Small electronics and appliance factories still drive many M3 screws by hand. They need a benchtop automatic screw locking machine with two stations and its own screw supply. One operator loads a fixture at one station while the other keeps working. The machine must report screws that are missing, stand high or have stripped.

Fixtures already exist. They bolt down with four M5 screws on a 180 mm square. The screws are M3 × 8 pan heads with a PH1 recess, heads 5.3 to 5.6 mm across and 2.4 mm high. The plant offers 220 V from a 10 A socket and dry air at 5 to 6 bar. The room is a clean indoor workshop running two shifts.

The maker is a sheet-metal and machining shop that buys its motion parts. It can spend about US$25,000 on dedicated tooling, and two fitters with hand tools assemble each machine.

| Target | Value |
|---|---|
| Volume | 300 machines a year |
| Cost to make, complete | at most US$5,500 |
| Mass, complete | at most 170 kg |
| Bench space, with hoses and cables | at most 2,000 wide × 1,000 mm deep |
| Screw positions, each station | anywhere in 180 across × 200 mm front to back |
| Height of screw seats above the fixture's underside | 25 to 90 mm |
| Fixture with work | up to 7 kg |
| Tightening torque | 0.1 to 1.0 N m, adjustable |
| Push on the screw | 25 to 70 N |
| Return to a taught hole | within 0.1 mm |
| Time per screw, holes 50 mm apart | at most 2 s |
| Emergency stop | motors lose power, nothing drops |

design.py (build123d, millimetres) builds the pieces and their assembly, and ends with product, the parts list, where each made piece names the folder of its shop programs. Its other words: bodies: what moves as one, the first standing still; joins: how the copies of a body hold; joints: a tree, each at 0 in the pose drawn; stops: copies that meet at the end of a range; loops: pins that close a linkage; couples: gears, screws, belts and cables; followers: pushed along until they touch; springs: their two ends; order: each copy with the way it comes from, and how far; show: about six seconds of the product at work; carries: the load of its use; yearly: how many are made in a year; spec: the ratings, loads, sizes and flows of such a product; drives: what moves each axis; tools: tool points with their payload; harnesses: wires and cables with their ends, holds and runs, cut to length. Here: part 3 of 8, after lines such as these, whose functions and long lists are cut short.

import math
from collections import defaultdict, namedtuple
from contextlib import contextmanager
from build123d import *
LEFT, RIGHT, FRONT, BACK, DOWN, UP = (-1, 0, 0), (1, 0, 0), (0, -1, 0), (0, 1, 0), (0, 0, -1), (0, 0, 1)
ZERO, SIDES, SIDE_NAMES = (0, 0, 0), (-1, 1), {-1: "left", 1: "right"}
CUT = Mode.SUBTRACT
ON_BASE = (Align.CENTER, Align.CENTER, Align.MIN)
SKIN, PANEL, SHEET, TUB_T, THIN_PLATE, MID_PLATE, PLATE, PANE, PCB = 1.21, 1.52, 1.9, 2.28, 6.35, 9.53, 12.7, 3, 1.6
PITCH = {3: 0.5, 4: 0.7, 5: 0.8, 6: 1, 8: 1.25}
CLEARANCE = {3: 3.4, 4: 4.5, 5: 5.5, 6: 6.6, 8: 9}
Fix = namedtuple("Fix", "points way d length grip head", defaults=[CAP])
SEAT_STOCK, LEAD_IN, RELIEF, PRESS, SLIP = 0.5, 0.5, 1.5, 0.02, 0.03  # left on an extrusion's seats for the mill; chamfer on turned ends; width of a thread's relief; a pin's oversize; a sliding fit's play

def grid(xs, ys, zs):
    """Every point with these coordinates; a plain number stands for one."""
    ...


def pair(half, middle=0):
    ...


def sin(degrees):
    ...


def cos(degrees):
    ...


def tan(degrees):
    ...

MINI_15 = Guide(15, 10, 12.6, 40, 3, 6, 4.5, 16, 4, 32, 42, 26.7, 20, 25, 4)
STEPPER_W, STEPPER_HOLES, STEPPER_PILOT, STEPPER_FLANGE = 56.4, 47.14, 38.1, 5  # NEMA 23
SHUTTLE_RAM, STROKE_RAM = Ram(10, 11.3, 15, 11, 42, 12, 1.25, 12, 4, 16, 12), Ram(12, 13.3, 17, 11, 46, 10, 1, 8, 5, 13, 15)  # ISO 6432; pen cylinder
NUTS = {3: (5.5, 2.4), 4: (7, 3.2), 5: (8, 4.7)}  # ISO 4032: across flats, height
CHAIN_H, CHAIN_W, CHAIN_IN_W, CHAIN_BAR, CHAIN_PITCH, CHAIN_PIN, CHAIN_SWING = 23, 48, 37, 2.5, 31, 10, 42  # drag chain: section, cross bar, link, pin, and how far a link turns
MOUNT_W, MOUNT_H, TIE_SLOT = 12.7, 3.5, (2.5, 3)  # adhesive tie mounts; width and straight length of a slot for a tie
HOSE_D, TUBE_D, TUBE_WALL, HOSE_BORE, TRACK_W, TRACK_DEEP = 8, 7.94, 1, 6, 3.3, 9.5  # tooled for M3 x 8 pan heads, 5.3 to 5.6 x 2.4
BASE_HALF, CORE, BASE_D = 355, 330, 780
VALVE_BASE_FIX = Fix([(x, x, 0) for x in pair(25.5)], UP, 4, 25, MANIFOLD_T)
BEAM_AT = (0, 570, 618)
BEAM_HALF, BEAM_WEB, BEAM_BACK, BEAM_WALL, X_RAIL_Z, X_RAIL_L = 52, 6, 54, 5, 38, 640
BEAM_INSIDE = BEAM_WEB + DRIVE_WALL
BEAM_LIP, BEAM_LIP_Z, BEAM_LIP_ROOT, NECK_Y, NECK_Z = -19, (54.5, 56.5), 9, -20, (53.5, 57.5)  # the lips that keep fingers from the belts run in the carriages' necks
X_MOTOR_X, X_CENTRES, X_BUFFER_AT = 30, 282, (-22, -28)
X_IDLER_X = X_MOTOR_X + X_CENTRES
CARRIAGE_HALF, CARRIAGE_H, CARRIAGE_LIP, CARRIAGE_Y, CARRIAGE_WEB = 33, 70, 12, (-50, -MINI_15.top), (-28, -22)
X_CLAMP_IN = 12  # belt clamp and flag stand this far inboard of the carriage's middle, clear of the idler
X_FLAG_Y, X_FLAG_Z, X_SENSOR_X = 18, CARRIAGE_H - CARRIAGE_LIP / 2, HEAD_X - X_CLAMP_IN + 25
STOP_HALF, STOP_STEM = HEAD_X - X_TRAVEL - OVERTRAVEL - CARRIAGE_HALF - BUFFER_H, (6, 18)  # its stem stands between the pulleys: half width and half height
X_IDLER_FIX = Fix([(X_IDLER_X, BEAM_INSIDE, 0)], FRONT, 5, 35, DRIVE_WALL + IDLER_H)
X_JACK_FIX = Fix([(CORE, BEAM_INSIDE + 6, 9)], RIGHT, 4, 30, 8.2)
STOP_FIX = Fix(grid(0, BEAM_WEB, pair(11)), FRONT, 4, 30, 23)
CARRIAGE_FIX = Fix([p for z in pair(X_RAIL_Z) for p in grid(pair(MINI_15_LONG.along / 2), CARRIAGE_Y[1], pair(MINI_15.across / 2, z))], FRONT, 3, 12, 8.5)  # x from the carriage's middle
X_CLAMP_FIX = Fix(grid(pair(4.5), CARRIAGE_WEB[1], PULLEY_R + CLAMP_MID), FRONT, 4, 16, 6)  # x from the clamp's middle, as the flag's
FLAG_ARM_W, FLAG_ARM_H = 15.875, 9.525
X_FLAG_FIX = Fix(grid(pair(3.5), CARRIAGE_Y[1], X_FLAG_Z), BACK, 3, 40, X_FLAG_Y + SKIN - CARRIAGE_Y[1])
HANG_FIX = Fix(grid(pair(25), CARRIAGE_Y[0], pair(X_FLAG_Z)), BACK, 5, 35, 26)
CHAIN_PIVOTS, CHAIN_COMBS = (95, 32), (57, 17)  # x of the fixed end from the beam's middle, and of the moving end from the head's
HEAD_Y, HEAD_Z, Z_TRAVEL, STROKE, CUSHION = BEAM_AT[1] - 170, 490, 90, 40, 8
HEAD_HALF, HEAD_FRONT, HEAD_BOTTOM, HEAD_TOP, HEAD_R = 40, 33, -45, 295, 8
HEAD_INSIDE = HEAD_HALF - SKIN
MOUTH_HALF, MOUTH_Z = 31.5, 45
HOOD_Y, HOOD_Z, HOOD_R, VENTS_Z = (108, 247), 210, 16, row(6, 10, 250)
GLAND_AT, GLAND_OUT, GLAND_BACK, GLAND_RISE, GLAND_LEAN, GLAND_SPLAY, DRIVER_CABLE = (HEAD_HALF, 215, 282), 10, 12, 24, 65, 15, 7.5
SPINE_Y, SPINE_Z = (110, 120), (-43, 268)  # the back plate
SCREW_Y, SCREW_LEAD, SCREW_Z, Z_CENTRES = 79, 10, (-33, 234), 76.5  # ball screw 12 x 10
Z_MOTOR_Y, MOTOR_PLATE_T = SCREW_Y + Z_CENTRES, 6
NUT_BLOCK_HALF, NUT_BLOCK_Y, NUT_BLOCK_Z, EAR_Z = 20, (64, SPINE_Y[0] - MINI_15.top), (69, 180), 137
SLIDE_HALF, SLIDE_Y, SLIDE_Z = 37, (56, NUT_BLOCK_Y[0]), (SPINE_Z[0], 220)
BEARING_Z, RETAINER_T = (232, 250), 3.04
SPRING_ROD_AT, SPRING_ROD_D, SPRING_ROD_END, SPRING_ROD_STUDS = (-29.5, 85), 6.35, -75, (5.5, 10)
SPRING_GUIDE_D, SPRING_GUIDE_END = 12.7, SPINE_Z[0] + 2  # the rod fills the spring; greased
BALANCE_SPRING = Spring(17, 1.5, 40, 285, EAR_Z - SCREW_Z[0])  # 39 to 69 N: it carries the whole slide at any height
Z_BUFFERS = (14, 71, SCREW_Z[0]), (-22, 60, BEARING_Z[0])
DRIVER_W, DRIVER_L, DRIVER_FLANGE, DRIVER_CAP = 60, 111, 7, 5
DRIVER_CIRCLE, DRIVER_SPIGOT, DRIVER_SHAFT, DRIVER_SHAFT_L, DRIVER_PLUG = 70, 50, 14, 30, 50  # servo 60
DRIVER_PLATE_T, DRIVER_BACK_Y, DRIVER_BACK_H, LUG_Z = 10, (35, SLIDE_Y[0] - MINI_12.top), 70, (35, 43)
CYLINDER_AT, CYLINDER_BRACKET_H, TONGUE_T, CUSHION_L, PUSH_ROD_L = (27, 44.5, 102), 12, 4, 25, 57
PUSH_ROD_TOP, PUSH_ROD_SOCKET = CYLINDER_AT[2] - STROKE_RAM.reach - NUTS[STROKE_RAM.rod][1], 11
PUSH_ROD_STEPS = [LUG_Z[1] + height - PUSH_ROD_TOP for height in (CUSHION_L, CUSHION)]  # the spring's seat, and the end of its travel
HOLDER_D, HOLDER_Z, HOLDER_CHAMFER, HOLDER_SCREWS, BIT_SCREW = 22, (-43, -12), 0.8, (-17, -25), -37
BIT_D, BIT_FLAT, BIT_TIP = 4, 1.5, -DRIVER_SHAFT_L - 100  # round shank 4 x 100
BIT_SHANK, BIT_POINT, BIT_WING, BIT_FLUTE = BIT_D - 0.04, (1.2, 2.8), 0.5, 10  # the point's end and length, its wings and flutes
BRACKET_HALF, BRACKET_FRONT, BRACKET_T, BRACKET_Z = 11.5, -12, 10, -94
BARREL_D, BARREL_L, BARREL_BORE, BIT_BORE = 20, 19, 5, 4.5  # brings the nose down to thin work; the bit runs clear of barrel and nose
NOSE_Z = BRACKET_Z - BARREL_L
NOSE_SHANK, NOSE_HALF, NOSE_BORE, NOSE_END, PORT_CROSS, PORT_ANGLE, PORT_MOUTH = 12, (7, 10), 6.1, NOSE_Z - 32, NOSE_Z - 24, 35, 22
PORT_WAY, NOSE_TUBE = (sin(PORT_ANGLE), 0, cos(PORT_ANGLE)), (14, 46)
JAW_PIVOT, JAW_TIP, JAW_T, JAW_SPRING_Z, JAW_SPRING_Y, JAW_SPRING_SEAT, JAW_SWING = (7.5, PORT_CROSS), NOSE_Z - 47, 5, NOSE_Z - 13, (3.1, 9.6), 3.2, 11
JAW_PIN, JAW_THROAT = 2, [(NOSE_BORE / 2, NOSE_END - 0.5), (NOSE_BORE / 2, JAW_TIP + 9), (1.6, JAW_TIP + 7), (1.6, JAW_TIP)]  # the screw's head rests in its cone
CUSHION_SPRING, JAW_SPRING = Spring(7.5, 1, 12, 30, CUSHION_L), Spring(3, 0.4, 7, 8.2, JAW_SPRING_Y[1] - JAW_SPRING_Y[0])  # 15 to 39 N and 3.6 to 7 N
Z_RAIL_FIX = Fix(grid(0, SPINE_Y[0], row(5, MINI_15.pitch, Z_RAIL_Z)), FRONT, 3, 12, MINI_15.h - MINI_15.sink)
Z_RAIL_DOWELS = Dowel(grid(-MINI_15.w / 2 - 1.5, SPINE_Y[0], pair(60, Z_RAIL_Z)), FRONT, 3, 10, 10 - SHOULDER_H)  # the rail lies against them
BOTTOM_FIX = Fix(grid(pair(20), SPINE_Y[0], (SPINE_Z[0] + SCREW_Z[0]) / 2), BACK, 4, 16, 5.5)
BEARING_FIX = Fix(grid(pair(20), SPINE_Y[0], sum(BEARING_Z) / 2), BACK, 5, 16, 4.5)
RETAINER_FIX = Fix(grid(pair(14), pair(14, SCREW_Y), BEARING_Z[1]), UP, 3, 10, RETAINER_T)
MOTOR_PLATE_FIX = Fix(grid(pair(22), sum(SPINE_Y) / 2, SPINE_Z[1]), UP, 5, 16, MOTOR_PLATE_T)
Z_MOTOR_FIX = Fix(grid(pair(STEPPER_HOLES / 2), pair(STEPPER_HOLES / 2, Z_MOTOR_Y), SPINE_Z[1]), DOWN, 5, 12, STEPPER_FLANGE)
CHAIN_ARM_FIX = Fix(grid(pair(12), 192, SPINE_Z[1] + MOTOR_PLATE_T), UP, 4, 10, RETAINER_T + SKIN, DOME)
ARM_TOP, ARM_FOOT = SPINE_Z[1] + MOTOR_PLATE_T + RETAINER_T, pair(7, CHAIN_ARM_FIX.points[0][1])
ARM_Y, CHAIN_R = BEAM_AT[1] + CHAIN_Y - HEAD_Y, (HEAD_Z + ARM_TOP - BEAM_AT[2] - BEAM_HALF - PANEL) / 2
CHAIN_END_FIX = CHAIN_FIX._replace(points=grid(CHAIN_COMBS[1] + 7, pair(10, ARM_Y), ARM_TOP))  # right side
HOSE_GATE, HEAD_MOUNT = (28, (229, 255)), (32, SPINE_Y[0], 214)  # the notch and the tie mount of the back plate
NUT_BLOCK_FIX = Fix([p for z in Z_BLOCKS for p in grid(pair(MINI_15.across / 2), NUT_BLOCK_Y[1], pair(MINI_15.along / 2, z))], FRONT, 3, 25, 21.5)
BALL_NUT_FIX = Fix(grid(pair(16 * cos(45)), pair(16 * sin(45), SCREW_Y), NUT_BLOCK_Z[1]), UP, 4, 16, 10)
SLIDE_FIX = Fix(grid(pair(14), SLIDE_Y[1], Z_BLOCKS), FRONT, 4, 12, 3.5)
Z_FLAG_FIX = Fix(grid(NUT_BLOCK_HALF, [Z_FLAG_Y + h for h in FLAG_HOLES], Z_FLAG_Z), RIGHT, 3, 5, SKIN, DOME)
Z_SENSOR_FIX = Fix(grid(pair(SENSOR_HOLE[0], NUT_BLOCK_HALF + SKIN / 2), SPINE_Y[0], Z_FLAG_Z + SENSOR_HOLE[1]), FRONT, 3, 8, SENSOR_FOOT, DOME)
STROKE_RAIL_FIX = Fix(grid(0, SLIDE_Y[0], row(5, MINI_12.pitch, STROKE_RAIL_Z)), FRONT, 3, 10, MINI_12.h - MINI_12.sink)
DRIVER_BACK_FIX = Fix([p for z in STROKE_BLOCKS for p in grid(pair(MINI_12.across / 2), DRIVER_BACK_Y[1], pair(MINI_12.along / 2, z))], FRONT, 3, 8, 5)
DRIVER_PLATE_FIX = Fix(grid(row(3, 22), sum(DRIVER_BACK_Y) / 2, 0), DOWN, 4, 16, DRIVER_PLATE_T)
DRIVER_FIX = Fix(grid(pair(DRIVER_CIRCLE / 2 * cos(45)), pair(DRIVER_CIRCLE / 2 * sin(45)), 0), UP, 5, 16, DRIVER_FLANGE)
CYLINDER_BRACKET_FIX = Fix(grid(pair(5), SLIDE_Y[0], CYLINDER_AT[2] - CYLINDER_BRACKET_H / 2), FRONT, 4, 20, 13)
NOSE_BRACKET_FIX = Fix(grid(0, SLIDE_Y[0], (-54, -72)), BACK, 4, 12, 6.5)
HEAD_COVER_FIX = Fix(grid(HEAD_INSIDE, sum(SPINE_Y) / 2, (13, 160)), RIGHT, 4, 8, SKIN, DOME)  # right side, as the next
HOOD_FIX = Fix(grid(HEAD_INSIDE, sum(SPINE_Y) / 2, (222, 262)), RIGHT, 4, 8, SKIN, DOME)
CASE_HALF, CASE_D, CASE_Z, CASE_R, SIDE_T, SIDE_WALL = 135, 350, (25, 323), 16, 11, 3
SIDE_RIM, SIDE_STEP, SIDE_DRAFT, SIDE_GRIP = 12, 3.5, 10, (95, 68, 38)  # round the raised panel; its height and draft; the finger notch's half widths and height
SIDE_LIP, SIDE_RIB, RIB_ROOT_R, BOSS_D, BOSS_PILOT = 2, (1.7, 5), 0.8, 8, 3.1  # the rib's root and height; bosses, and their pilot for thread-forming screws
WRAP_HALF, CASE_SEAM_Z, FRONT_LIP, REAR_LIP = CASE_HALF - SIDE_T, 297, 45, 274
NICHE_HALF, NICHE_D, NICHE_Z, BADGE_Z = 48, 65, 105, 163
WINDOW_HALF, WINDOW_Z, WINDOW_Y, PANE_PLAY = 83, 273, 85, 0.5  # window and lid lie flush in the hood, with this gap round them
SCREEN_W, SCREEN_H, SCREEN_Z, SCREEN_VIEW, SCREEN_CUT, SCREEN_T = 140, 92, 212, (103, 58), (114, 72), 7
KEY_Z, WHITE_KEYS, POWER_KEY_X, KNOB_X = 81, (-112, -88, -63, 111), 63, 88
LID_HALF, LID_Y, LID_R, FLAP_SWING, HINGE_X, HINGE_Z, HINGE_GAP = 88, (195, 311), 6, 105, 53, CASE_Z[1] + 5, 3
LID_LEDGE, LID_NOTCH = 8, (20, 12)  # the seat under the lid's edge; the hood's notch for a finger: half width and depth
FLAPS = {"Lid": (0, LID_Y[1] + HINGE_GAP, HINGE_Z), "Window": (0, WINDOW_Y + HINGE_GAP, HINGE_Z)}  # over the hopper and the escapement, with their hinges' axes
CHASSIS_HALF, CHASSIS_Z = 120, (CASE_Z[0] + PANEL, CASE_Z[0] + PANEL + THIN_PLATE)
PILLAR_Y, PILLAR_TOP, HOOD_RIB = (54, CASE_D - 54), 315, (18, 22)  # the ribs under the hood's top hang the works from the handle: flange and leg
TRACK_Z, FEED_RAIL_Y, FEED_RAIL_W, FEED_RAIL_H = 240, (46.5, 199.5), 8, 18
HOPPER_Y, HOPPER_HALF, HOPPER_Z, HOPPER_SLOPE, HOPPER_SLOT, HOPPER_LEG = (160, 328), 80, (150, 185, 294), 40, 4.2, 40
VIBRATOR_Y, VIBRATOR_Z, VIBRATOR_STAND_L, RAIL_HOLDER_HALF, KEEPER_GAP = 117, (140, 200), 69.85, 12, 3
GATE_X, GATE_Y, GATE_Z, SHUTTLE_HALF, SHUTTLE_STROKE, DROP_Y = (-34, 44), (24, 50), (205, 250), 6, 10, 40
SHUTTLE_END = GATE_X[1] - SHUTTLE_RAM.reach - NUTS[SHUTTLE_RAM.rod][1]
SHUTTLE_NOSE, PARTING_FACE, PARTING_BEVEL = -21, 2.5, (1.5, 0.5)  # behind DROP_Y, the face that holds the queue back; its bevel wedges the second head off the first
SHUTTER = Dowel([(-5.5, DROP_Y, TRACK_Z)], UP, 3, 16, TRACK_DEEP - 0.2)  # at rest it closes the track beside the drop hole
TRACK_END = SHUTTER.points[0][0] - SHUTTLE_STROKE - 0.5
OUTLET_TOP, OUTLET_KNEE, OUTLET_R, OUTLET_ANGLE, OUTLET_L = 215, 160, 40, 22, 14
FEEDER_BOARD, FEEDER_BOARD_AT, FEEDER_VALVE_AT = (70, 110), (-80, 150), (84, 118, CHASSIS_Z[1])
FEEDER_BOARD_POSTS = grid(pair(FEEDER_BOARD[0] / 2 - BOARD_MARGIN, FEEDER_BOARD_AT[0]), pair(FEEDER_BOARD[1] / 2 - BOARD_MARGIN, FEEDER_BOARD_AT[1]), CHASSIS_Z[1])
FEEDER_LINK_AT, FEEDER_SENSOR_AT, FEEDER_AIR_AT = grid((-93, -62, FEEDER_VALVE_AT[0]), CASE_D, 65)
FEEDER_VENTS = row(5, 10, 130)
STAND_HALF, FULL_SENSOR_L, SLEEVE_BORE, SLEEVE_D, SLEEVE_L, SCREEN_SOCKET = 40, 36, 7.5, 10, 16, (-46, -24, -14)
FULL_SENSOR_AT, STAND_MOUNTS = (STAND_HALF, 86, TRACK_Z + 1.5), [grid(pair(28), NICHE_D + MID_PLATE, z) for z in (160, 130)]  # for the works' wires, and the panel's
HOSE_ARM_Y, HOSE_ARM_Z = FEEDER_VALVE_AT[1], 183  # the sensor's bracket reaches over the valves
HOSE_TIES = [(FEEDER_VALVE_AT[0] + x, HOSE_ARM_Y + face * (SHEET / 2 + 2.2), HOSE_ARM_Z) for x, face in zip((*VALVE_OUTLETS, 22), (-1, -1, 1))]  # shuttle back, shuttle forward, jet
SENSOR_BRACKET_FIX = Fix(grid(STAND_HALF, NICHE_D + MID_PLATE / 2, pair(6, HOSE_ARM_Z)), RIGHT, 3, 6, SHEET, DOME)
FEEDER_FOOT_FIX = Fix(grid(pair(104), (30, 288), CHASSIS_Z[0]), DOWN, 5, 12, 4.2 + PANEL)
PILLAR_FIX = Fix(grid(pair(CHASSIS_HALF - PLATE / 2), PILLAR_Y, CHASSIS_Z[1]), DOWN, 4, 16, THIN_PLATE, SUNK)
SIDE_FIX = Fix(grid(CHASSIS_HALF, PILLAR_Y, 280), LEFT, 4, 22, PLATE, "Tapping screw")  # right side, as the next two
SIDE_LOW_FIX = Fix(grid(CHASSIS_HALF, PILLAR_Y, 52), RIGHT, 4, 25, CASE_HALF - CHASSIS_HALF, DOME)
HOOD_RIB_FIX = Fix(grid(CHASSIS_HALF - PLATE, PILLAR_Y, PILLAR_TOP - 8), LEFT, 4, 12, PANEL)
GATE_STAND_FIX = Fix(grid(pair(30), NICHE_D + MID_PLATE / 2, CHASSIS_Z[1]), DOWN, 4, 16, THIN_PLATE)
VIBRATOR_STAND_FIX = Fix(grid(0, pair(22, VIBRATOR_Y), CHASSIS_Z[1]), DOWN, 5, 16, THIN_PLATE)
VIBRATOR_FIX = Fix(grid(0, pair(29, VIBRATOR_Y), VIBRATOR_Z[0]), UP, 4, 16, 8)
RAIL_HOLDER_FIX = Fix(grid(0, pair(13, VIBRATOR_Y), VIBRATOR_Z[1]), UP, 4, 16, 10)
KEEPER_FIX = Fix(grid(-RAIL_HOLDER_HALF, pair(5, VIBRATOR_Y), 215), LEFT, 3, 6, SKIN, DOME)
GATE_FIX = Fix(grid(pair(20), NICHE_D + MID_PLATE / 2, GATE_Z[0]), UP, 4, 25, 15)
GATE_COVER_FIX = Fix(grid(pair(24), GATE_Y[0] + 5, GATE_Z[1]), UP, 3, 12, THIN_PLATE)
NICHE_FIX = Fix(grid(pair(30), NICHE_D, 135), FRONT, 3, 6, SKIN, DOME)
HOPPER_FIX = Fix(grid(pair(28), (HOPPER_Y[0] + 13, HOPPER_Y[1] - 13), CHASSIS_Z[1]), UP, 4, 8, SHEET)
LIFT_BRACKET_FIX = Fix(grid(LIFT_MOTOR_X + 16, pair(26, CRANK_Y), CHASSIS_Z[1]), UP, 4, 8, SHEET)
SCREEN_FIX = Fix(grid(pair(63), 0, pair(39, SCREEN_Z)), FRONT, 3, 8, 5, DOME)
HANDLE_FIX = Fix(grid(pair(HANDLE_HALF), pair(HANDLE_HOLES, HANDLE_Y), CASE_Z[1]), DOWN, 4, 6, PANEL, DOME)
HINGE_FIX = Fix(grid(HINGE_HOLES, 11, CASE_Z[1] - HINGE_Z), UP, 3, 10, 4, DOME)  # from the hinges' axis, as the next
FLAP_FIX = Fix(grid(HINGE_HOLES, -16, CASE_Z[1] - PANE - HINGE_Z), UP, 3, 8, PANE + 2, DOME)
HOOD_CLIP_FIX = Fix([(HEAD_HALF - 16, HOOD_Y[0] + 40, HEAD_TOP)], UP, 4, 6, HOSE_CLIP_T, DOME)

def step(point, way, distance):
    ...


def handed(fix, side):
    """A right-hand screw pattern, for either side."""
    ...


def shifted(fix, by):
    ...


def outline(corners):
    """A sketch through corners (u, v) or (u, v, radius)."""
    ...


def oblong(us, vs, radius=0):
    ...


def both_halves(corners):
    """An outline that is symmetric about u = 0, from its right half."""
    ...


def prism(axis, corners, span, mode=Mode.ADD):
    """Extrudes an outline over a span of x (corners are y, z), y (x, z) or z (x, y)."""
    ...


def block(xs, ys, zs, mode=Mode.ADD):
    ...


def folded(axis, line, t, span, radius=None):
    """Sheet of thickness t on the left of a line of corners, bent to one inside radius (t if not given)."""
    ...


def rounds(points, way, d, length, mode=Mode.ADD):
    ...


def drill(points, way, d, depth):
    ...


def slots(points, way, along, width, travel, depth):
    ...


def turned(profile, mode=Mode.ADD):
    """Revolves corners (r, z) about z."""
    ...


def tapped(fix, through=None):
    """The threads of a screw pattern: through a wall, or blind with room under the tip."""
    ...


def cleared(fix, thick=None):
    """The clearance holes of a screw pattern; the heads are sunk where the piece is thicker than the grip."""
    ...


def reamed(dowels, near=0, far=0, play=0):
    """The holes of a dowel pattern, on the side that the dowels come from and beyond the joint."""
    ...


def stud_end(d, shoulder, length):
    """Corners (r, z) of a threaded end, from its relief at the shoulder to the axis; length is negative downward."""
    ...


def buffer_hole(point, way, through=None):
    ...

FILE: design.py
def make_x_carriage():
    lip, groove, rear = CARRIAGE_H - CARRIAGE_LIP, X_RAIL_Z - MINI_15.block_w / 2, CARRIAGE_Y[1]
    half = [(CARRIAGE_WEB[1], groove), (rear, groove), (rear, NECK_Z[0]), (NECK_Y, NECK_Z[0]), (NECK_Y, NECK_Z[1]), (rear, NECK_Z[1]), (rear, CARRIAGE_H),
            (CARRIAGE_Y[0], CARRIAGE_H), (CARRIAGE_Y[0], lip), (CARRIAGE_WEB[0], lip)]
    with BuildPart() as carriage:  # its lips pass over and under the beam's cover
        prism("x", half + [(y, -z) for y, z in reversed(half)], pair(CARRIAGE_HALF))
        cleared(CARRIAGE_FIX, CARRIAGE_Y[1] - CARRIAGE_WEB[0])
        cleared(HANG_FIX, CARRIAGE_Y[1] - CARRIAGE_Y[0])
        for x in pair(X_CLAMP_IN):  # for either station
            cleared(shifted(X_CLAMP_FIX, (x, 0, 0)))
            tapped(shifted(X_FLAG_FIX, (x, 0, 0)))
    return carriage.part


def make_flag_arm():
    with BuildPart() as arm:
        block(pair(FLAG_ARM_W / 2), (CARRIAGE_Y[1], X_FLAG_Y), pair(FLAG_ARM_H / 2, X_FLAG_Z))
        cleared(X_FLAG_FIX)
    return arm.part


def make_x_tensioner():
    with BuildPart() as nut:
        block(pair(9, X_IDLER_X), (BEAM_INSIDE, BEAM_INSIDE + 12), (-8, 16))
        tapped(X_IDLER_FIX, 12)
        tapped(X_JACK_FIX, CORE - X_IDLER_X + 9)
    return nut.part


def make_middle_stop():
    (y, z), (half, high) = X_BUFFER_AT, STOP_STEM
    with BuildPart() as stop:
        prism("y", both_halves([(STOP_HALF, z - 6), (STOP_HALF, z + 6), (half, z + 6, 8), (half, high)]), (y - 6, BEAM_WEB))
        block(pair(STOP_HALF), (y + 8, BEAM_WEB), (z - 6, -high), CUT)  # the cross bar passes over the lower rail
        cleared(STOP_FIX, BEAM_WEB - y + 6)
        for side in SIDES:
            buffer_hole((side * STOP_HALF, y, z), (side, 0, 0))
    return stop.part


# ---------------------------------------------------------------- Heads

def make_back_plate():
    thick = SPINE_Y[1] - SPINE_Y[0]
    with BuildPart() as plate:
        block(pair(HEAD_INSIDE), SPINE_Y, SPINE_Z)
        for fix in (Z_RAIL_FIX, Z_SENSOR_FIX, shifted(HANG_FIX, (0, BEAM_AT[1] - HEAD_Y, BEAM_AT[2] - HEAD_Z))):
            tapped(fix, thick)
        cleared(BOTTOM_FIX, thick)
        cleared(BEARING_FIX, thick)
        tapped(MOTOR_PLATE_FIX)
        reamed(Z_RAIL_DOWELS, far=thick)
        for side in SIDES:
            tapped(handed(HEAD_COVER_FIX._replace(points=HEAD_COVER_FIX.points + HOOD_FIX.points), side))
        prism("y", oblong((HOSE_GATE[0], HEAD_HALF + 10), HOSE_GATE[1], 6), SPINE_Y, CUT)  # air hoses and sensor leads
    return plate.part


def make_bottom_plate():
    top, thick = SCREW_Z[0], SCREW_Z[0] - SPINE_Z[0]
    with BuildPart() as plate:
        block(pair(HEAD_HALF - 2), (SLIDE_Y[1] + 1, SPINE_Y[0]), (SPINE_Z[0], top))
        drill([(0, SCREW_Y, top)], DOWN, 22, 7.5)  # housing seat 608, free to float
        drill([(0, SCREW_Y, top)], DOWN, 18, thick)
        drill([(*SPRING_ROD_AT, top)], DOWN, SPRING_GUIDE_D + 0.8, thick)
        tapped(BOTTOM_FIX)
        buffer_hole(Z_BUFFERS[0], UP, thick)
    return plate.part


def make_bearing_block():
    with BuildPart() as part:
        block(pair(30), (SLIDE_Y[0] - 2, SPINE_Y[0]), BEARING_Z)
        drill([(0, SCREW_Y, SCREW_Z[1])], UP, 26, BEARING_Z[1] - SCREW_Z[1])  # housing seat for two 7000
        drill([(0, SCREW_Y, BEARING_Z[0])], UP, 22, SCREW_Z[1] - BEARING_Z[0])
        tapped(BEARING_FIX)
        tapped(RETAINER_FIX)
        buffer_hole(Z_BUFFERS[1], DOWN)
    return part.part


def make_bearing_retainer():
    with BuildPart() as plate:
        prism("z", oblong(pair(19), pair(19, SCREW_Y), 4), (BEARING_Z[1], BEARING_Z[1] + RETAINER_T))
        drill([(0, SCREW_Y, BEARING_Z[1])], UP, 22, RETAINER_T)
        cleared(RETAINER_FIX)
    return plate.part


def make_motor_plate():
    with BuildPart() as plate:
        prism("z", oblong(pair(32), (SPINE_Y[0] - 3, 200), 3), (SPINE_Z[1], SPINE_Z[1] + MOTOR_PLATE_T))
        drill([(0, Z_MOTOR_Y, SPINE_Z[1])], UP, STEPPER_PILOT + 0.1, MOTOR_PLATE_T)  # NEMA 23 mount
        slots(MOTOR_PLATE_FIX.points, UP, BACK, CLEARANCE[5], 3, MOTOR_PLATE_T)  # to tension the belt
        tapped(Z_MOTOR_FIX, MOTOR_PLATE_T)
        tapped(CHAIN_ARM_FIX, MOTOR_PLATE_T)
    return plate.part


def make_chain_arm():
    """On the right head; on the left one it is turned over."""
    (front, rear), edge, end = ARM_FOOT, CHAIN_PIVOTS[1] - 3, ARM_Y + CHAIN_W / 2
    with BuildPart() as arm:
        prism("z", [(-19, front, 3), (edge, front, 3), (edge, end, 3), (8, end, 3), (8, rear, 6), (-19, rear, 3)], (ARM_TOP - RETAINER_T, ARM_TOP))
        cleared(CHAIN_ARM_FIX)
        tapped(CHAIN_END_FIX, RETAINER_T)
    return arm.part


def make_belt_guard():
    """Keeps fingers that come through the hood's cable opening from the Z belt."""
    front, rear = ARM_FOOT[0] - 3, ARM_FOOT[1]
    with BuildPart() as guard:
        folded("x", [(front, HEAD_TOP - 2 * SKIN), (front, ARM_TOP), (rear, ARM_TOP)], SKIN, pair(HEAD_HALF - 3))
        cleared(CHAIN_ARM_FIX)
    return guard.part


def make_nut_block():
    low, top = NUT_BLOCK_Z
    ear = SPRING_ROD_AT[0] - BALANCE_SPRING.outer / 2
    with BuildPart() as part:
        prism("y", [(NUT_BLOCK_HALF, low), (NUT_BLOCK_HALF, top), (ear, top), (ear, EAR_Z), (-NUT_BLOCK_HALF, EAR_Z), (-NUT_BLOCK_HALF, low)], NUT_BLOCK_Y)
        drill([(0, SCREW_Y, top)], DOWN, 24, 30.5)  # the ball nut's body
        drill([(0, SCREW_Y, top)], DOWN, 14, top - low)
        cleared(NUT_BLOCK_FIX, NUT_BLOCK_Y[1] - NUT_BLOCK_Y[0])
        for fix in (BALL_NUT_FIX, SLIDE_FIX, Z_FLAG_FIX, Fix([(*SPRING_ROD_AT, EAR_Z)], DOWN, 5, 10, 0)):
            tapped(fix)
    return part.part


def make_z_slide():
    thick = SLIDE_Y[1] - SLIDE_Y[0]
    with BuildPart() as slide:
        prism("y", both_halves([(BRACKET_HALF, BRACKET_Z + 14), (BRACKET_HALF, SLIDE_Z[0], 4), (SLIDE_HALF, SLIDE_Z[0]), (SLIDE_HALF, SLIDE_Z[1])]), SLIDE_Y)
        prism("y", oblong((NUT_BLOCK_HALF + 1, SLIDE_HALF + 10), (30, 196), 6), SLIDE_Y, CUT)  # for the cylinder's elbows and hoses
        cleared(SLIDE_FIX, thick)
        cleared(NOSE_BRACKET_FIX, thick)
        tapped(STROKE_RAIL_FIX, thick)
        tapped(CYLINDER_BRACKET_FIX, thick)
    return slide.part


def make_spring_rod():
    r, guide, shoulder, length = SPRING_ROD_D / 2, SPRING_GUIDE_D / 2, SPRING_GUIDE_END - SPRING_ROD_END, EAR_Z - SPRING_ROD_END
    with BuildPart() as rod:  # M5 at both ends
        turned(stud_end(5, 0, -SPRING_ROD_STUDS[0])[::-1] + [(r, 0), (r, shoulder), (guide, shoulder), (guide, length)] + stud_end(5, length, SPRING_ROD_STUDS[1]))
    return rod.part


def coil(spring):
    with BuildPart() as part:
        turned(oblong((spring.outer / 2 - spring.wire, spring.outer / 2), (0, spring.fitted)))
    return part.part


def make_balance_spring():
    return coil(BALANCE_SPRING)


def make_cushion_spring():
    return coil(CUSHION_SPRING)


def make_jaw_spring():
    return coil(JAW_SPRING)


def make_cylinder_bracket():
    (x, y, z), r = CYLINDER_AT, STROKE_RAM.cap_d / 2
    with BuildPart() as bracket:
        prism("z", [(-12, y - r), (x + 9, y - r, 4), (x + 9, SLIDE_Y[0]), (-12, SLIDE_Y[0])], (z - CYLINDER_BRACKET_H, z))
        block((12, x + 9), (y - r, SLIDE_Y[0]), (z - CYLINDER_BRACKET_H, z - TONGUE_T), CUT)  # room for the cylinder's nut and its spanner
        drill([CYLINDER_AT], DOWN, STROKE_RAM.nose + 0.2, TONGUE_T)
        cleared(CYLINDER_BRACKET_FIX, SLIDE_Y[0] - y + r)
    return bracket.part


def make_push_rod():
    """Screws onto the cylinder's rod; z = 0 at its top."""
    collar, stop = PUSH_ROD_STEPS
    with BuildPart() as rod:  # M4 at the lower end
        turned([(0, 0), (4.5, 0), (4.5, collar), (2.5, collar), (2.5, stop), (2, stop), (2, LEAD_IN - PUSH_ROD_L), (2 - LEAD_IN, -PUSH_ROD_L), (0, -PUSH_ROD_L)])
        for side in SIDES:
            block((side * 4, side * 5), pair(5), (collar, 0), CUT)  # spanner flats
        drill([ZERO], DOWN, STROKE_RAM.rod, PUSH_ROD_SOCKET)  # M5
        drill([ZERO], DOWN, STROKE_RAM.rod - PITCH[STROKE_RAM.rod], PUSH_ROD_SOCKET + 2)
    return rod.part


def make_driver_back():
    x, y, _ = CYLINDER_AT
    half = DRIVER_W / 2
    with BuildPart() as back:
        prism("y", [(-half, 0), (x + 7, 0), (x + 7, LUG_Z[1]), (x - 10, LUG_Z[1], 3.5), (x - 10, DRIVER_BACK_H), (-half, DRIVER_BACK_H)], DRIVER_BACK_Y)
        block(pair(7, x), (DRIVER_BACK_Y[1], y + 7), LUG_Z)  # lug for the push rod
        drill([(x, y, LUG_Z[1])], DOWN, 4.2, LUG_Z[1] - LUG_Z[0])
        prism("y", oblong((x - 7, x + 14), (LUG_Z[0] - 22, LUG_Z[0]), 2.5), (y - 5.5, DRIVER_BACK_Y[1]), CUT)  # room for its nut
        cleared(DRIVER_BACK_FIX, DRIVER_BACK_Y[1] - DRIVER_BACK_Y[0])
        tapped(DRIVER_PLATE_FIX)
    return back.part


def make_driver_plate():
    half = DRIVER_W / 2 + 0.5
    with BuildPart() as plate:
        prism("z", both_halves([(half, -half, 2), (half, DRIVER_BACK_Y[1])]), (-DRIVER_PLATE_T, 0))
        drill([(0, 0, 0)], DOWN, DRIVER_SPIGOT, 3.5)  # servo 60 input
        drill([(0, 0, 0)], DOWN, 24, DRIVER_PLATE_T)
        tapped(DRIVER_FIX, DRIVER_PLATE_T)
        cleared(DRIVER_PLATE_FIX)
    return plate.part


def make_bit_holder():
    with BuildPart() as holder:
        rounds([(0, 0, HOLDER_Z[0])], UP, HOLDER_D, HOLDER_Z[1] - HOLDER_Z[0])
        chamfer(holder.edges().filter_by(GeomType.CIRCLE), HOLDER_CHAMFER)
        drill([(0, 0, HOLDER_Z[1])], DOWN, DRIVER_SHAFT, DRIVER_SHAFT_L + HOLDER_Z[1])
        drill([(0, 0, HOLDER_Z[0])], UP, BIT_D, HOLDER_Z[1] - HOLDER_Z[0])
        drill(grid(0, 0, (*HOLDER_SCREWS, BIT_SCREW)), BACK, 4, HOLDER_D)  # M4 set screws
    return holder.part


def make_bit():
    r, root = BIT_SHANK / 2, BIT_WING / 2
    flute = [Plane.XY.offset(BIT_TIP + z) * outline([(wing + core, wing), (BIT_D, wing), (BIT_D, BIT_D), (wing, BIT_D), (wing, wing + core)])
             for z, wing, core in ((0, root, 0.25), (BIT_POINT[1], root + 0.05, 0.6), (BIT_FLUTE, 1, 0.9))]
    with BuildPart() as bit:  # ISO 8764 PH1
        turned([(0, BIT_TIP), (BIT_POINT[0] / 2, BIT_TIP), (r, BIT_TIP + BIT_POINT[1]), (r, -DRIVER_SHAFT_L), (0, -DRIVER_SHAFT_L)])
        block(pair(r), (BIT_FLAT, r), pair(3, BIT_SCREW), CUT)  # flat for the set screw
        for turn in range(0, 360, 90):
            loft([Rot(0, 0, turn) * section for section in flute], ruled=True, mode=CUT)
    return bit.part


def make_nose_bracket():
    top, leg = BRACKET_Z + BRACKET_T, SLIDE_Y[0] - BRACKET_T
    with BuildPart() as bracket:
        prism("x", [(BRACKET_FRONT, BRACKET_Z), (SLIDE_Y[0], BRACKET_Z, 3), (SLIDE_Y[0], SLIDE_Z[0] - 1), (leg, SLIDE_Z[0] - 1), (leg, top, 6), (BRACKET_FRONT, top)], pair(BRACKET_HALF))
        drill([(0, 0, top)], DOWN, NOSE_SHANK, BRACKET_T)
        drill([(0, 0, top - BRACKET_T / 2)], LEFT, 4, BRACKET_HALF)  # M4 set screw
        tapped(NOSE_BRACKET_FIX)
    return bracket.part


def make_nose_barrel():
    shank, r, top = (NOSE_SHANK - SLIP) / 2, BARREL_D / 2, BRACKET_Z + BRACKET_T
    with BuildPart() as barrel:
        turned([(0, NOSE_Z), (r - LEAD_IN, NOSE_Z), (r, NOSE_Z + LEAD_IN), (r, BRACKET_Z), (shank, BRACKET_Z), (shank, top - LEAD_IN), (shank - LEAD_IN, top), (0, top)])
        drill([(0, 0, NOSE_Z)], UP, NOSE_SHANK, BRACKET_T + LEAD_IN)
        drill([(0, 0, NOSE_Z)], UP, BARREL_BORE, top - NOSE_Z)
        drill([(0, 0, NOSE_Z + BRACKET_T / 2)], LEFT, 4, r)  # M4 set screw
    return barrel.part


def port_point(along, across=0):
    """A point beside the axis of the nose's screw port."""
    return (along * sin(PORT_ANGLE) + across * cos(PORT_ANGLE), 0, PORT_CROSS + along * cos(PORT_ANGLE) - across * sin(PORT_ANGLE))


def make_nose():
    x, y = NOSE_HALF
    upper, lower = port_point(PORT_MOUTH, -6.5)[::2], port_point(PORT_MOUTH, 6.5)[::2]
    with BuildPart() as nose:
        prism("y", [(-x, NOSE_Z), (upper[0], NOSE_Z), (*upper, 4), lower, (x, lower[1] - (lower[0] - x) / tan(PORT_ANGLE), 4), (x, NOSE_END), (-x, NOSE_END)], pair(y))
        rounds([(0, 0, NOSE_Z)], UP, NOSE_SHANK - SLIP, BRACKET_T)
        drill([(0, 0, NOSE_END)], UP, BIT_BORE, NOSE_Z + BRACKET_T - NOSE_END)
        drill([(0, 0, NOSE_END)], UP, NOSE_BORE, BIT_TIP + 1 - NOSE_END)
        drill([port_point(0)], PORT_WAY, HOSE_BORE, PORT_MOUTH)
        drill([port_point(NOSE_TUBE[0])], PORT_WAY, HOSE_D, PORT_MOUTH)
        for side in SIDES:
            prism("y", oblong(pair(JAW_T / 2 + 0.1), (NOSE_END - 5, NOSE_Z - 5), 2.5), (side * 4.8, side * y), CUT)
            drill([(0, side * JAW_SPRING_Y[0], JAW_SPRING_Z)], (0, side, 0), JAW_SPRING_SEAT, y)
        drill(grid(-x, pair(JAW_PIVOT[0]), JAW_PIVOT[1]), RIGHT, JAW_PIN, 3 * x)
    return nose.part


def make_jaw():
    """The rear jaw; the front one is the same, turned round."""
    y, z = JAW_PIVOT
    top, tail = JAW_THROAT[0][1], JAW_SPRING_Z + 3
    with BuildPart() as jaw:
        prism("x", [(0, top), (y - 2, top), (y + 2.5, top - 1.5), (y + 2.5, top - 3), (3.2, JAW_TIP), (0, JAW_TIP)], pair(4.5))
        prism("x", [(y - 2, top - 2), (y + 2.5, top - 2), (y + 2.5, z), (y + 3.5, z + 6), (y + 3.5, tail), (y, tail), (y, z + 6), (y - 2, z + 2)], pair(JAW_T / 2))
        turned([(0, top), *JAW_THROAT, (0, JAW_TIP)], CUT)
        drill([(-JAW_T, y, z)], RIGHT, JAW_PIN + 0.15, 2 * JAW_T)
        drill([(0, JAW_SPRING_Y[1], JAW_SPRING_Z)], FRONT, JAW_SPRING_SEAT, 3)
    return jaw.part


def make_nose_tube():
    with BuildPart() as tube:
        turned(oblong((TUBE_D / 2 - TUBE_WALL, TUBE_D / 2), NOSE_TUBE))
    return tube.part


def make_head_cover():
    with BuildPart() as cover:
        folded("z", [(-HEAD_HALF, SPINE_Y[1]), (-HEAD_HALF, HEAD_FRONT), (HEAD_HALF, HEAD_FRONT), (HEAD_HALF, SPINE_Y[1])], SKIN, (HEAD_BOTTOM, HEAD_TOP), HEAD_R - SKIN)
        prism("y", oblong(pair(MOUTH_HALF), (HEAD_BOTTOM - 5, MOUTH_Z), 2), (HEAD_FRONT, HEAD_FRONT + SKIN), CUT)
        block(pair(HEAD_HALF), (HOOD_Y[0] - 0.3, SPINE_Y[1]), (HOOD_Z - 0.3, HEAD_TOP), CUT)
        slots([(0, HEAD_FRONT, HEAD_TOP - 14)], BACK, RIGHT, 1.5, 16, SKIN)
        for side in SIDES:
            cleared(handed(HEAD_COVER_FIX, side))
    return cover.part


def make_head_cap():
    with BuildPart() as cap:
        prism("z", both_halves([(HEAD_INSIDE, HEAD_FRONT + SKIN, HEAD_R - SKIN), (HEAD_INSIDE, HOOD_Y[0] - 0.3)]), (HEAD_TOP - SKIN, HEAD_TOP))
    return cap.part


def make_motor_hood():
    rear = HOOD_Y[1]
    with BuildPart() as hood:
        folded("x", [(rear, HOOD_Z), (rear, HEAD_TOP), (HOOD_Y[0], HEAD_TOP)], SKIN, pair(HEAD_INSIDE), HOOD_R - SKIN)
        prism("y", oblong(pair(33), (HOOD_Z - 5, ARM_TOP + 1), 2), (rear - 5, rear), CUT)  # the chain's arm and its cables
        drill(HOOD_CLIP_FIX.points, DOWN, CLEARANCE[HOOD_CLIP_FIX.d], SKIN)
    return hood.part

def hood_side(gland):
    with BuildPart() as plate:
        prism("x", [(HOOD_Y[0], HOOD_Z), (HOOD_Y[1], HOOD_Z), (HOOD_Y[1], HEAD_TOP, HOOD_R), (HOOD_Y[0], HEAD_TOP)], (HEAD_INSIDE, HEAD_HALF))
        slots(grid(HEAD_INSIDE, 172, VENTS_Z), RIGHT, BACK, 4, 48, SKIN)
        cleared(HOOD_FIX)
        if gland:
            drill([GLAND_AT], LEFT, 16.2, SKIN)
    return plate.part


def make_hood_side():
    return hood_side(gland=False)


def make_hood_gland_side():
    return hood_side(gland=True)


# ---------------------------------------------------------------- Feeders

def lid_corners(play=0):
    return oblong(pair(LID_HALF + play), (LID_Y[0] - play, LID_Y[1] + play), LID_R + play)


def make_feeder_hood():
    low, top = CASE_Z
    with BuildPart() as hood:
        folded("x", [(CASE_D, CASE_SEAM_Z), (CASE_D, top), (0, top), (0, low), (FRONT_LIP, low)], PANEL, pair(WRAP_HALF), CASE_R - PANEL)
        block(pair(NICHE_HALF), (0, FRONT_LIP), (low, NICHE_Z), CUT)
        block(pair(WINDOW_HALF + PANE_PLAY), (0, WINDOW_Y + PANE_PLAY), (WINDOW_Z, top), CUT)  # jams are cleared here; the window stands on the lower edge
        prism("z", lid_corners(PANE_PLAY), (top - PANEL, top), CUT)  # the hopper is filled here
        prism("z", oblong(pair(LID_NOTCH[0]), pair(LID_NOTCH[1], LID_Y[0]), 10), (top - PANEL, top), CUT)
        block(pair(SCREEN_CUT[0] / 2), (0, PANEL), pair(SCREEN_CUT[1] / 2, SCREEN_Z), CUT)
        drill(grid(WHITE_KEYS, 0, KEY_Z), BACK, 12.2, PANEL)
        drill([(POWER_KEY_X, 0, KEY_Z)], BACK, 16.2, PANEL)
        drill([(KNOB_X, 0, KEY_Z)], BACK, 7.2, PANEL)
        for fix in (FEEDER_FOOT_FIX, HANDLE_FIX, *[shifted(HINGE_FIX, step(axis, DOWN, PANEL)) for axis in FLAPS.values()]):
            cleared(fix)
        tapped(SCREEN_FIX, PANEL)
    return hood.part


def make_hood_rib():
    """The right one; the left one is the same, turned round."""
    (flange, leg), x, top = HOOD_RIB, HOOD_RIB_FIX.points[0][0], CASE_Z[1] - PANEL
    with BuildPart() as rib:
        folded("y", [(x, top - leg), (x, top), (x - flange, top)], PANEL, (PILLAR_Y[0] - 10, PILLAR_Y[1] + 10))
        cleared(HOOD_RIB_FIX)
    return rib.part


def make_lid_seat():
    """A frame under both ribs, on which the lid lies."""
    (front, rear), top = LID_Y, CASE_Z[1] - 2 * PANEL
    with BuildPart() as seat:
        prism("z", oblong(pair(HOOD_RIB_FIX.points[0][0] - 5), (front - LID_NOTCH[1] - 4, rear + 4), 3), (top - PANEL, top))
        prism("z", oblong(pair(LID_HALF - LID_LEDGE), (front + LID_LEDGE, rear - LID_LEDGE), LID_R), (top - PANEL, top), CUT)
    return seat.part


def make_feeder_back():
    with BuildPart() as back:
        folded("x", [(REAR_LIP, CASE_Z[0]), (CASE_D, CASE_Z[0]), (CASE_D, CASE_SEAM_Z - 0.3)], PANEL, pair(WRAP_HALF), CASE_R - PANEL)
        cleared(FEEDER_FOOT_FIX)
        drill([FEEDER_LINK_AT, FEEDER_SENSOR_AT], FRONT, 16.2, PANEL)
        drill([FEEDER_AIR_AT], FRONT, 14.2, PANEL)
        slots(grid(0, CASE_D, FEEDER_VENTS), FRONT, RIGHT, 4, 120, PANEL)
    return back.part


def side_form(inset, low):
    """A feeder side's outer form, or the room that lies this far inside it: a rounded rim and a raised panel with a notch for the fingers."""
    half, high, rim = CASE_D / 2 - inset, (CASE_Z[1] - CASE_Z[0]) / 2 - inset, SIDE_T - SIDE_STEP - inset
    u, v, (mouth, throat, deep) = half - SIDE_RIM, high - SIDE_RIM, SIDE_GRIP
    panel = both_halves([(u, v, 12 - inset), (u, -v, 12 - inset), (mouth + 0.4 * inset, -v, 12 - inset), (throat + 0.4 * inset, deep - high, 8 + inset)])
    with BuildPart(mode=Mode.PRIVATE) as form:
        prism("z", oblong(pair(half), pair(high), CASE_R - inset), (low, rim))
        fillet(form.edges().group_by(Axis.Z)[-1], rim - 1)
        extrude(Plane.XY.offset(rim) * outline(panel), amount=SIDE_STEP, taper=SIDE_DRAFT)
        fillet(form.edges().group_by(Axis.Z)[-1], 1 if inset else 2.5)
        fillet(form.faces().filter_by(Plane.XY).sort_by(Axis.Z)[1].inner_wires()[0].edges(), 2.5 if inset else 1)
    return form.part


def make_feeder_side():
    """A moulded tray; z = 0 is its rim, x runs along the case's depth."""
    height, lip, boss, floor = CASE_Z[1] - CASE_Z[0], PANEL + 0.2, CHASSIS_HALF - WRAP_HALF, SIDE_T - SIDE_WALL
    upper, lower = [[(y - CASE_D / 2, z - sum(CASE_Z) / 2, boss) for _, y, z in fix.points] for fix in (SIDE_FIX, SIDE_LOW_FIX)]
    (reach, top, _), bottom = upper[-1], lower[-1][1] + 25
    form, room = side_form(0, 0), side_form(SIDE_WALL, -SIDE_WALL)
    with BuildPart() as side:
        add(form)
        prism("z", oblong(pair(CASE_D / 2 - lip), pair(height / 2 - lip), CASE_R - lip), (-SIDE_LIP, 0))  # the lip lies inside the hood
        add(room, mode=CUT)
        with BuildSketch(Plane.XY.offset(floor)):  # a grid of ribs
            with Locations((0, (top + bottom) / 2)):
                with GridLocations(reach, 0, 3, 1):
                    Rectangle(SIDE_RIB[0], top - bottom + SIDE_RIB[0])
                with GridLocations(0, (top - bottom) / 2, 1, 3):
                    Rectangle(2 * reach, SIDE_RIB[0])
        extrude(amount=-SIDE_RIB[1], taper=1)
        with Locations(*upper, *lower):
            Cone(BOSS_D / 2 - 0.2, BOSS_D / 2, floor - boss, align=ON_BASE)
        with Locations(*upper):
            Cone(BOSS_PILOT / 2 + 0.05, BOSS_PILOT / 2 - 0.07, floor - boss, align=ON_BASE, mode=CUT)
        drill(lower, UP, CLEARANCE[SIDE_LOW_FIX.d], SIDE_LOW_FIX.grip)
        bays = side.faces().filter_by(Plane.XY).filter_by_position(Axis.Z, floor - 0.01, floor + 0.01)
        border = bays.sort_by(SortBy.AREA)[-1].outer_wire().edges()
        fillet([edge for edge in bays.edges() if edge not in border], RIB_ROOT_R)
    return side.part


def make_window():
    with BuildPart() as pane:
        folded("x", [(WINDOW_Y, CASE_Z[1]), (0, CASE_Z[1]), (0, WINDOW_Z)], PANE, pair(WINDOW_HALF), CASE_R - PANE)
        cleared(shifted(FLAP_FIX, FLAPS["Window"]))
    return pane.part


def make_lid():
    with BuildPart() as lid:
        prism("z", lid_corners(), (CASE_Z[1] - PANE, CASE_Z[1]))
        cleared(shifted(FLAP_FIX, FLAPS["Lid"]))
    return lid.part


def make_outlet_plate():
    with BuildPart() as plate:
        prism("y", both_halves([(NICHE_HALF + 1, NICHE_Z), (NICHE_HALF + 1, BADGE_Z, 8)]), (-THIN_PLATE, 0))
    return plate.part


def make_niche():
    x, low = NICHE_HALF + SKIN, CHASSIS_Z[0] + 0.2
    with BuildPart() as niche:
        folded("z", [(x, PANEL + 0.2), (x, NICHE_D), (-x, NICHE_D), (-x, PANEL + 0.2)], SKIN, (low, NICHE_Z + 38))
        prism("x", [(PANEL + 0.2, low, CASE_R - PANEL), (NICHE_D, low), (NICHE_D, BADGE_Z), (PANEL + 0.2, BADGE_Z)], pair(x), Mode.INTERSECT)
        cleared(NICHE_FIX)
    return niche.part


def make_feeder_chassis():
    niche = NICHE_HALF + 3
    with BuildPart() as plate:
        prism("z", both_halves([(niche, NICHE_D + 0.2, 2), (niche, CASE_R), (CHASSIS_HALF, CASE_R, 3), (CHASSIS_HALF, CASE_D - CASE_R, 3)]), CHASSIS_Z)
        for fix in (PILLAR_FIX, GATE_STAND_FIX, VIBRATOR_STAND_FIX):
            cleared(fix)
        for fix in (FEEDER_FOOT_FIX, HOPPER_FIX, LIFT_BRACKET_FIX, shifted(VALVE_BASE_FIX, FEEDER_VALVE_AT)):
            tapped(fix, THIN_PLATE)
        drill(FEEDER_BOARD_POSTS, DOWN, 3, THIN_PLATE)  # M3
    return plate.part


def make_pillar():
    foot = PILLAR_FIX.points[-1]
    origin = tuple(-v for v in foot)
    with BuildPart() as bar:
        block(pair(PLATE / 2), pair(PLATE / 2), (0, PILLAR_TOP - foot[2]))
        tapped(shifted(PILLAR_FIX, origin))
        for fix in (SIDE_LOW_FIX, HOOD_RIB_FIX):
            tapped(shifted(fix, origin), PLATE)
        cleared(shifted(SIDE_FIX, origin))
    return bar.part


def make_escapement_stand():
    with BuildPart() as stand:
        block(pair(STAND_HALF), (NICHE_D, NICHE_D + MID_PLATE), (CHASSIS_Z[1], GATE_Z[0]))
        for fix in (GATE_STAND_FIX, GATE_FIX, NICHE_FIX, *[handed(SENSOR_BRACKET_FIX, side) for side in SIDES]):
            tapped(fix)
    return stand.part


def sensor_post(corner):
    (x, y, z), (low, high) = FULL_SENSOR_AT, pair(13, HOSE_ARM_Z)
    prism("x", [(NICHE_D, low, 2), (y + 12, low, corner), (y + 12, high, corner / 4), (y + 8, high, 3), (y + 8, z + 10, 4), (y - 8, z + 10, 4), (y - 8, high, 3), (NICHE_D, high, 2)], (x, x + SHEET))
    drill([FULL_SENSOR_AT], RIGHT, CLEARANCE[5], SHEET)
    cleared(SENSOR_BRACKET_FIX)


def make_sensor_bracket():
    """Holds the receiver of the beam that the screws' heads break; the three air hoses are tied to its arm."""
    (x, y, _), back = FULL_SENSOR_AT, HOSE_ARM_Y + SHEET / 2
    with BuildPart() as bracket:
        sensor_post(0)
        folded("z", [(max(HOSE_TIES)[0] + 8, back), (x, back), (x, y + 12)], SHEET, pair(13, HOSE_ARM_Z))
        slots([(u, back, HOSE_ARM_Z) for tie in HOSE_TIES for u in pair(3.5, tie[0])], FRONT, UP, *TIE_SLOT, SHEET)
    return bracket.part


def make_emitter_bracket():
    with BuildPart() as bracket:
        sensor_post(2)
    return bracket.part


def make_vibrator_stand():
    with BuildPart() as stand:
        block(pair(PLATE), pair(VIBRATOR_STAND_L / 2, VIBRATOR_Y), (CHASSIS_Z[1], VIBRATOR_Z[0]))
        tapped(VIBRATOR_STAND_FIX)
        tapped(VIBRATOR_FIX)
    return stand.part


def make_rail_holder():
    floor = TRACK_Z - FEED_RAIL_H
    with BuildPart() as holder:
        prism("y", both_halves([(RAIL_HOLDER_HALF, VIBRATOR_Z[1]), (RAIL_HOLDER_HALF, floor + 12), (FEED_RAIL_W / 2, floor + 12), (FEED_RAIL_W / 2, floor)]), pair(20, VIBRATOR_Y))
        cleared(RAIL_HOLDER_FIX)
        drill([step(p, UP, RAIL_HOLDER_FIX.grip) for p in RAIL_HOLDER_FIX.points], UP, 7.5, FEED_RAIL_H)
        tapped(KEEPER_FIX)
        drill([(0, VIBRATOR_Y, floor + 4)], RIGHT, 4, RAIL_HOLDER_HALF)  # M4 set screw
    return holder.part


def make_feed_rail():
    half = FEED_RAIL_W / 2 - SLIP
    with BuildPart() as rail:
        prism("y", both_halves([(half, TRACK_Z - FEED_RAIL_H), (half, TRACK_Z), (TRACK_W / 2, TRACK_Z), (TRACK_W / 2, TRACK_Z - TRACK_DEEP)]), FEED_RAIL_Y)
    return rail.part


def make_retaining_plate():
    x, z = -RAIL_HOLDER_HALF, TRACK_Z + KEEPER_GAP
    with BuildPart() as plate:  # 0.6 over the screws' heads
        folded("y", [(x, z - 12), (x, z), (FEED_RAIL_W / 2, z)], SKIN, (GATE_Y[1] + 1, HOPPER_Y[0] - 4))
        block((x - SKIN, x), pair(12, VIBRATOR_Y), (KEEPER_FIX.points[0][2] - 7, z - 12))
        slots(KEEPER_FIX.points, LEFT, UP, CLEARANCE[3], 3, SKIN)
        block((x - SKIN, x + 4), pair(4, FULL_SENSOR_AT[1]), (z - 6, z + SKIN), CUT)  # the light beam passes here
    return plate.part


def make_escapement():
    low, top = GATE_Z
    boss, rail_end, drop = GATE_X[1] - SHUTTLE_RAM.nose_l, DROP_Y + SHUTTLE_HALF, (-SHUTTLE_STROKE, DROP_Y, TRACK_Z)
    with BuildPart() as gate:
        prism("x", [(GATE_Y[0], low), (NICHE_D + 10, low), (NICHE_D + 10, low + GATE_FIX.grip), (GATE_Y[1], low + GATE_FIX.grip), (GATE_Y[1], top), (GATE_Y[0], top)], GATE_X)
        block((boss, GATE_X[1]), GATE_Y, (top, top + 5))
        prism("z", oblong((GATE_X[0] - 5, boss), pair(SHUTTLE_HALF, DROP_Y), 3.5), (TRACK_Z, top), CUT)  # the shuttle's channel
        prism("z", oblong(pair(FEED_RAIL_W / 2 + 5), (rail_end, GATE_Y[1] + 10), 5), (low + GATE_FIX.grip, top), CUT)  # the rail's end swings free here
        block(pair(FEED_RAIL_W / 2 + 5), (DROP_Y, GATE_Y[1]), (TRACK_Z, top), CUT)  # the heads come in through the channel's wall
        slots([(TRACK_END / 2, DROP_Y, TRACK_Z)], DOWN, RIGHT, TRACK_W, -TRACK_END, TRACK_DEEP)  # the track turns to the drop hole, and runs on for the shutter pin
        slots([(0, rail_end, TRACK_Z)], DOWN, BACK, TRACK_W, 2 * SHUTTLE_HALF, TRACK_DEEP)
        drill([drop], DOWN, HOSE_BORE, TRACK_Z - low)
        with Locations(step(drop, DOWN, LEAD_IN)):
            Cone(HOSE_BORE / 2, HOSE_BORE / 2 + LEAD_IN, LEAD_IN, align=ON_BASE, mode=CUT)
        drill([(*drop[:2], low)], UP, HOSE_D, OUTLET_TOP - low)
        drill([(*drop[:2], low + 5)], FRONT, 4, DROP_Y - GATE_Y[0])  # M4 set screw
        prism("z", oblong((boss - 10, boss), pair(SHUTTLE_HALF + RELIEF, DROP_Y), 3.5), (TRACK_Z - RELIEF, top + 5), CUT)  # the tap runs out here
        drill([(GATE_X[1], DROP_Y, (TRACK_Z + top) / 2)], LEFT, SHUTTLE_RAM.nose, SHUTTLE_RAM.nose_l + RELIEF)  # M12 x 1.25
        cleared(GATE_FIX)
        tapped(GATE_COVER_FIX)
    return gate.part


def make_shuttle():
    high, r, face, (long, deep) = GATE_Z[1] - TRACK_Z, HOSE_BORE / 2, DROP_Y + PARTING_FACE, PARTING_BEVEL
    end, outside = SHUTTLE_STROKE + HOSE_BORE, DROP_Y + 2 * SHUTTLE_HALF
    with BuildPart() as shuttle:
        block((SHUTTLE_NOSE, SHUTTLE_END), pair(SHUTTLE_HALF - 0.04, DROP_Y), (TRACK_Z, GATE_Z[1] - 0.08))
        slots([(0, DROP_Y + SHUTTLE_HALF, TRACK_Z)], UP, BACK, HOSE_BORE, 2 * SHUTTLE_HALF, KEEPER_GAP)  # takes one head
        prism("z", [(r, face - deep), (r + long, face), (end, face, r), (end, outside), (r, outside)], (TRACK_Z, TRACK_Z + KEEPER_GAP), CUT)  # the second head waits in this rebate
        drill([(-SHUTTLE_STROKE, DROP_Y, TRACK_Z)], UP, 2, high)  # the jet, over the drop hole at rest
        reamed(SHUTTER, near=high, play=-PRESS)
        tapped(Fix([(SHUTTLE_END, DROP_Y, TRACK_Z + high / 2)], RIGHT, SHUTTLE_RAM.rod, SHUTTLE_RAM.thread, NUTS[SHUTTLE_RAM.rod][1]))
    return shuttle.part


def make_blow_cover():
    with BuildPart() as cover:
        block((GATE_X[0], GATE_X[1] - SHUTTLE_RAM.nose_l - 0.5), GATE_Y, (GATE_Z[1], GATE_Z[1] + THIN_PLATE))
        drill([(-SHUTTLE_STROKE, DROP_Y, GATE_Z[1])], UP, 5, THIN_PLATE)  # M5 air port
        cleared(GATE_COVER_FIX)
    return cover.part
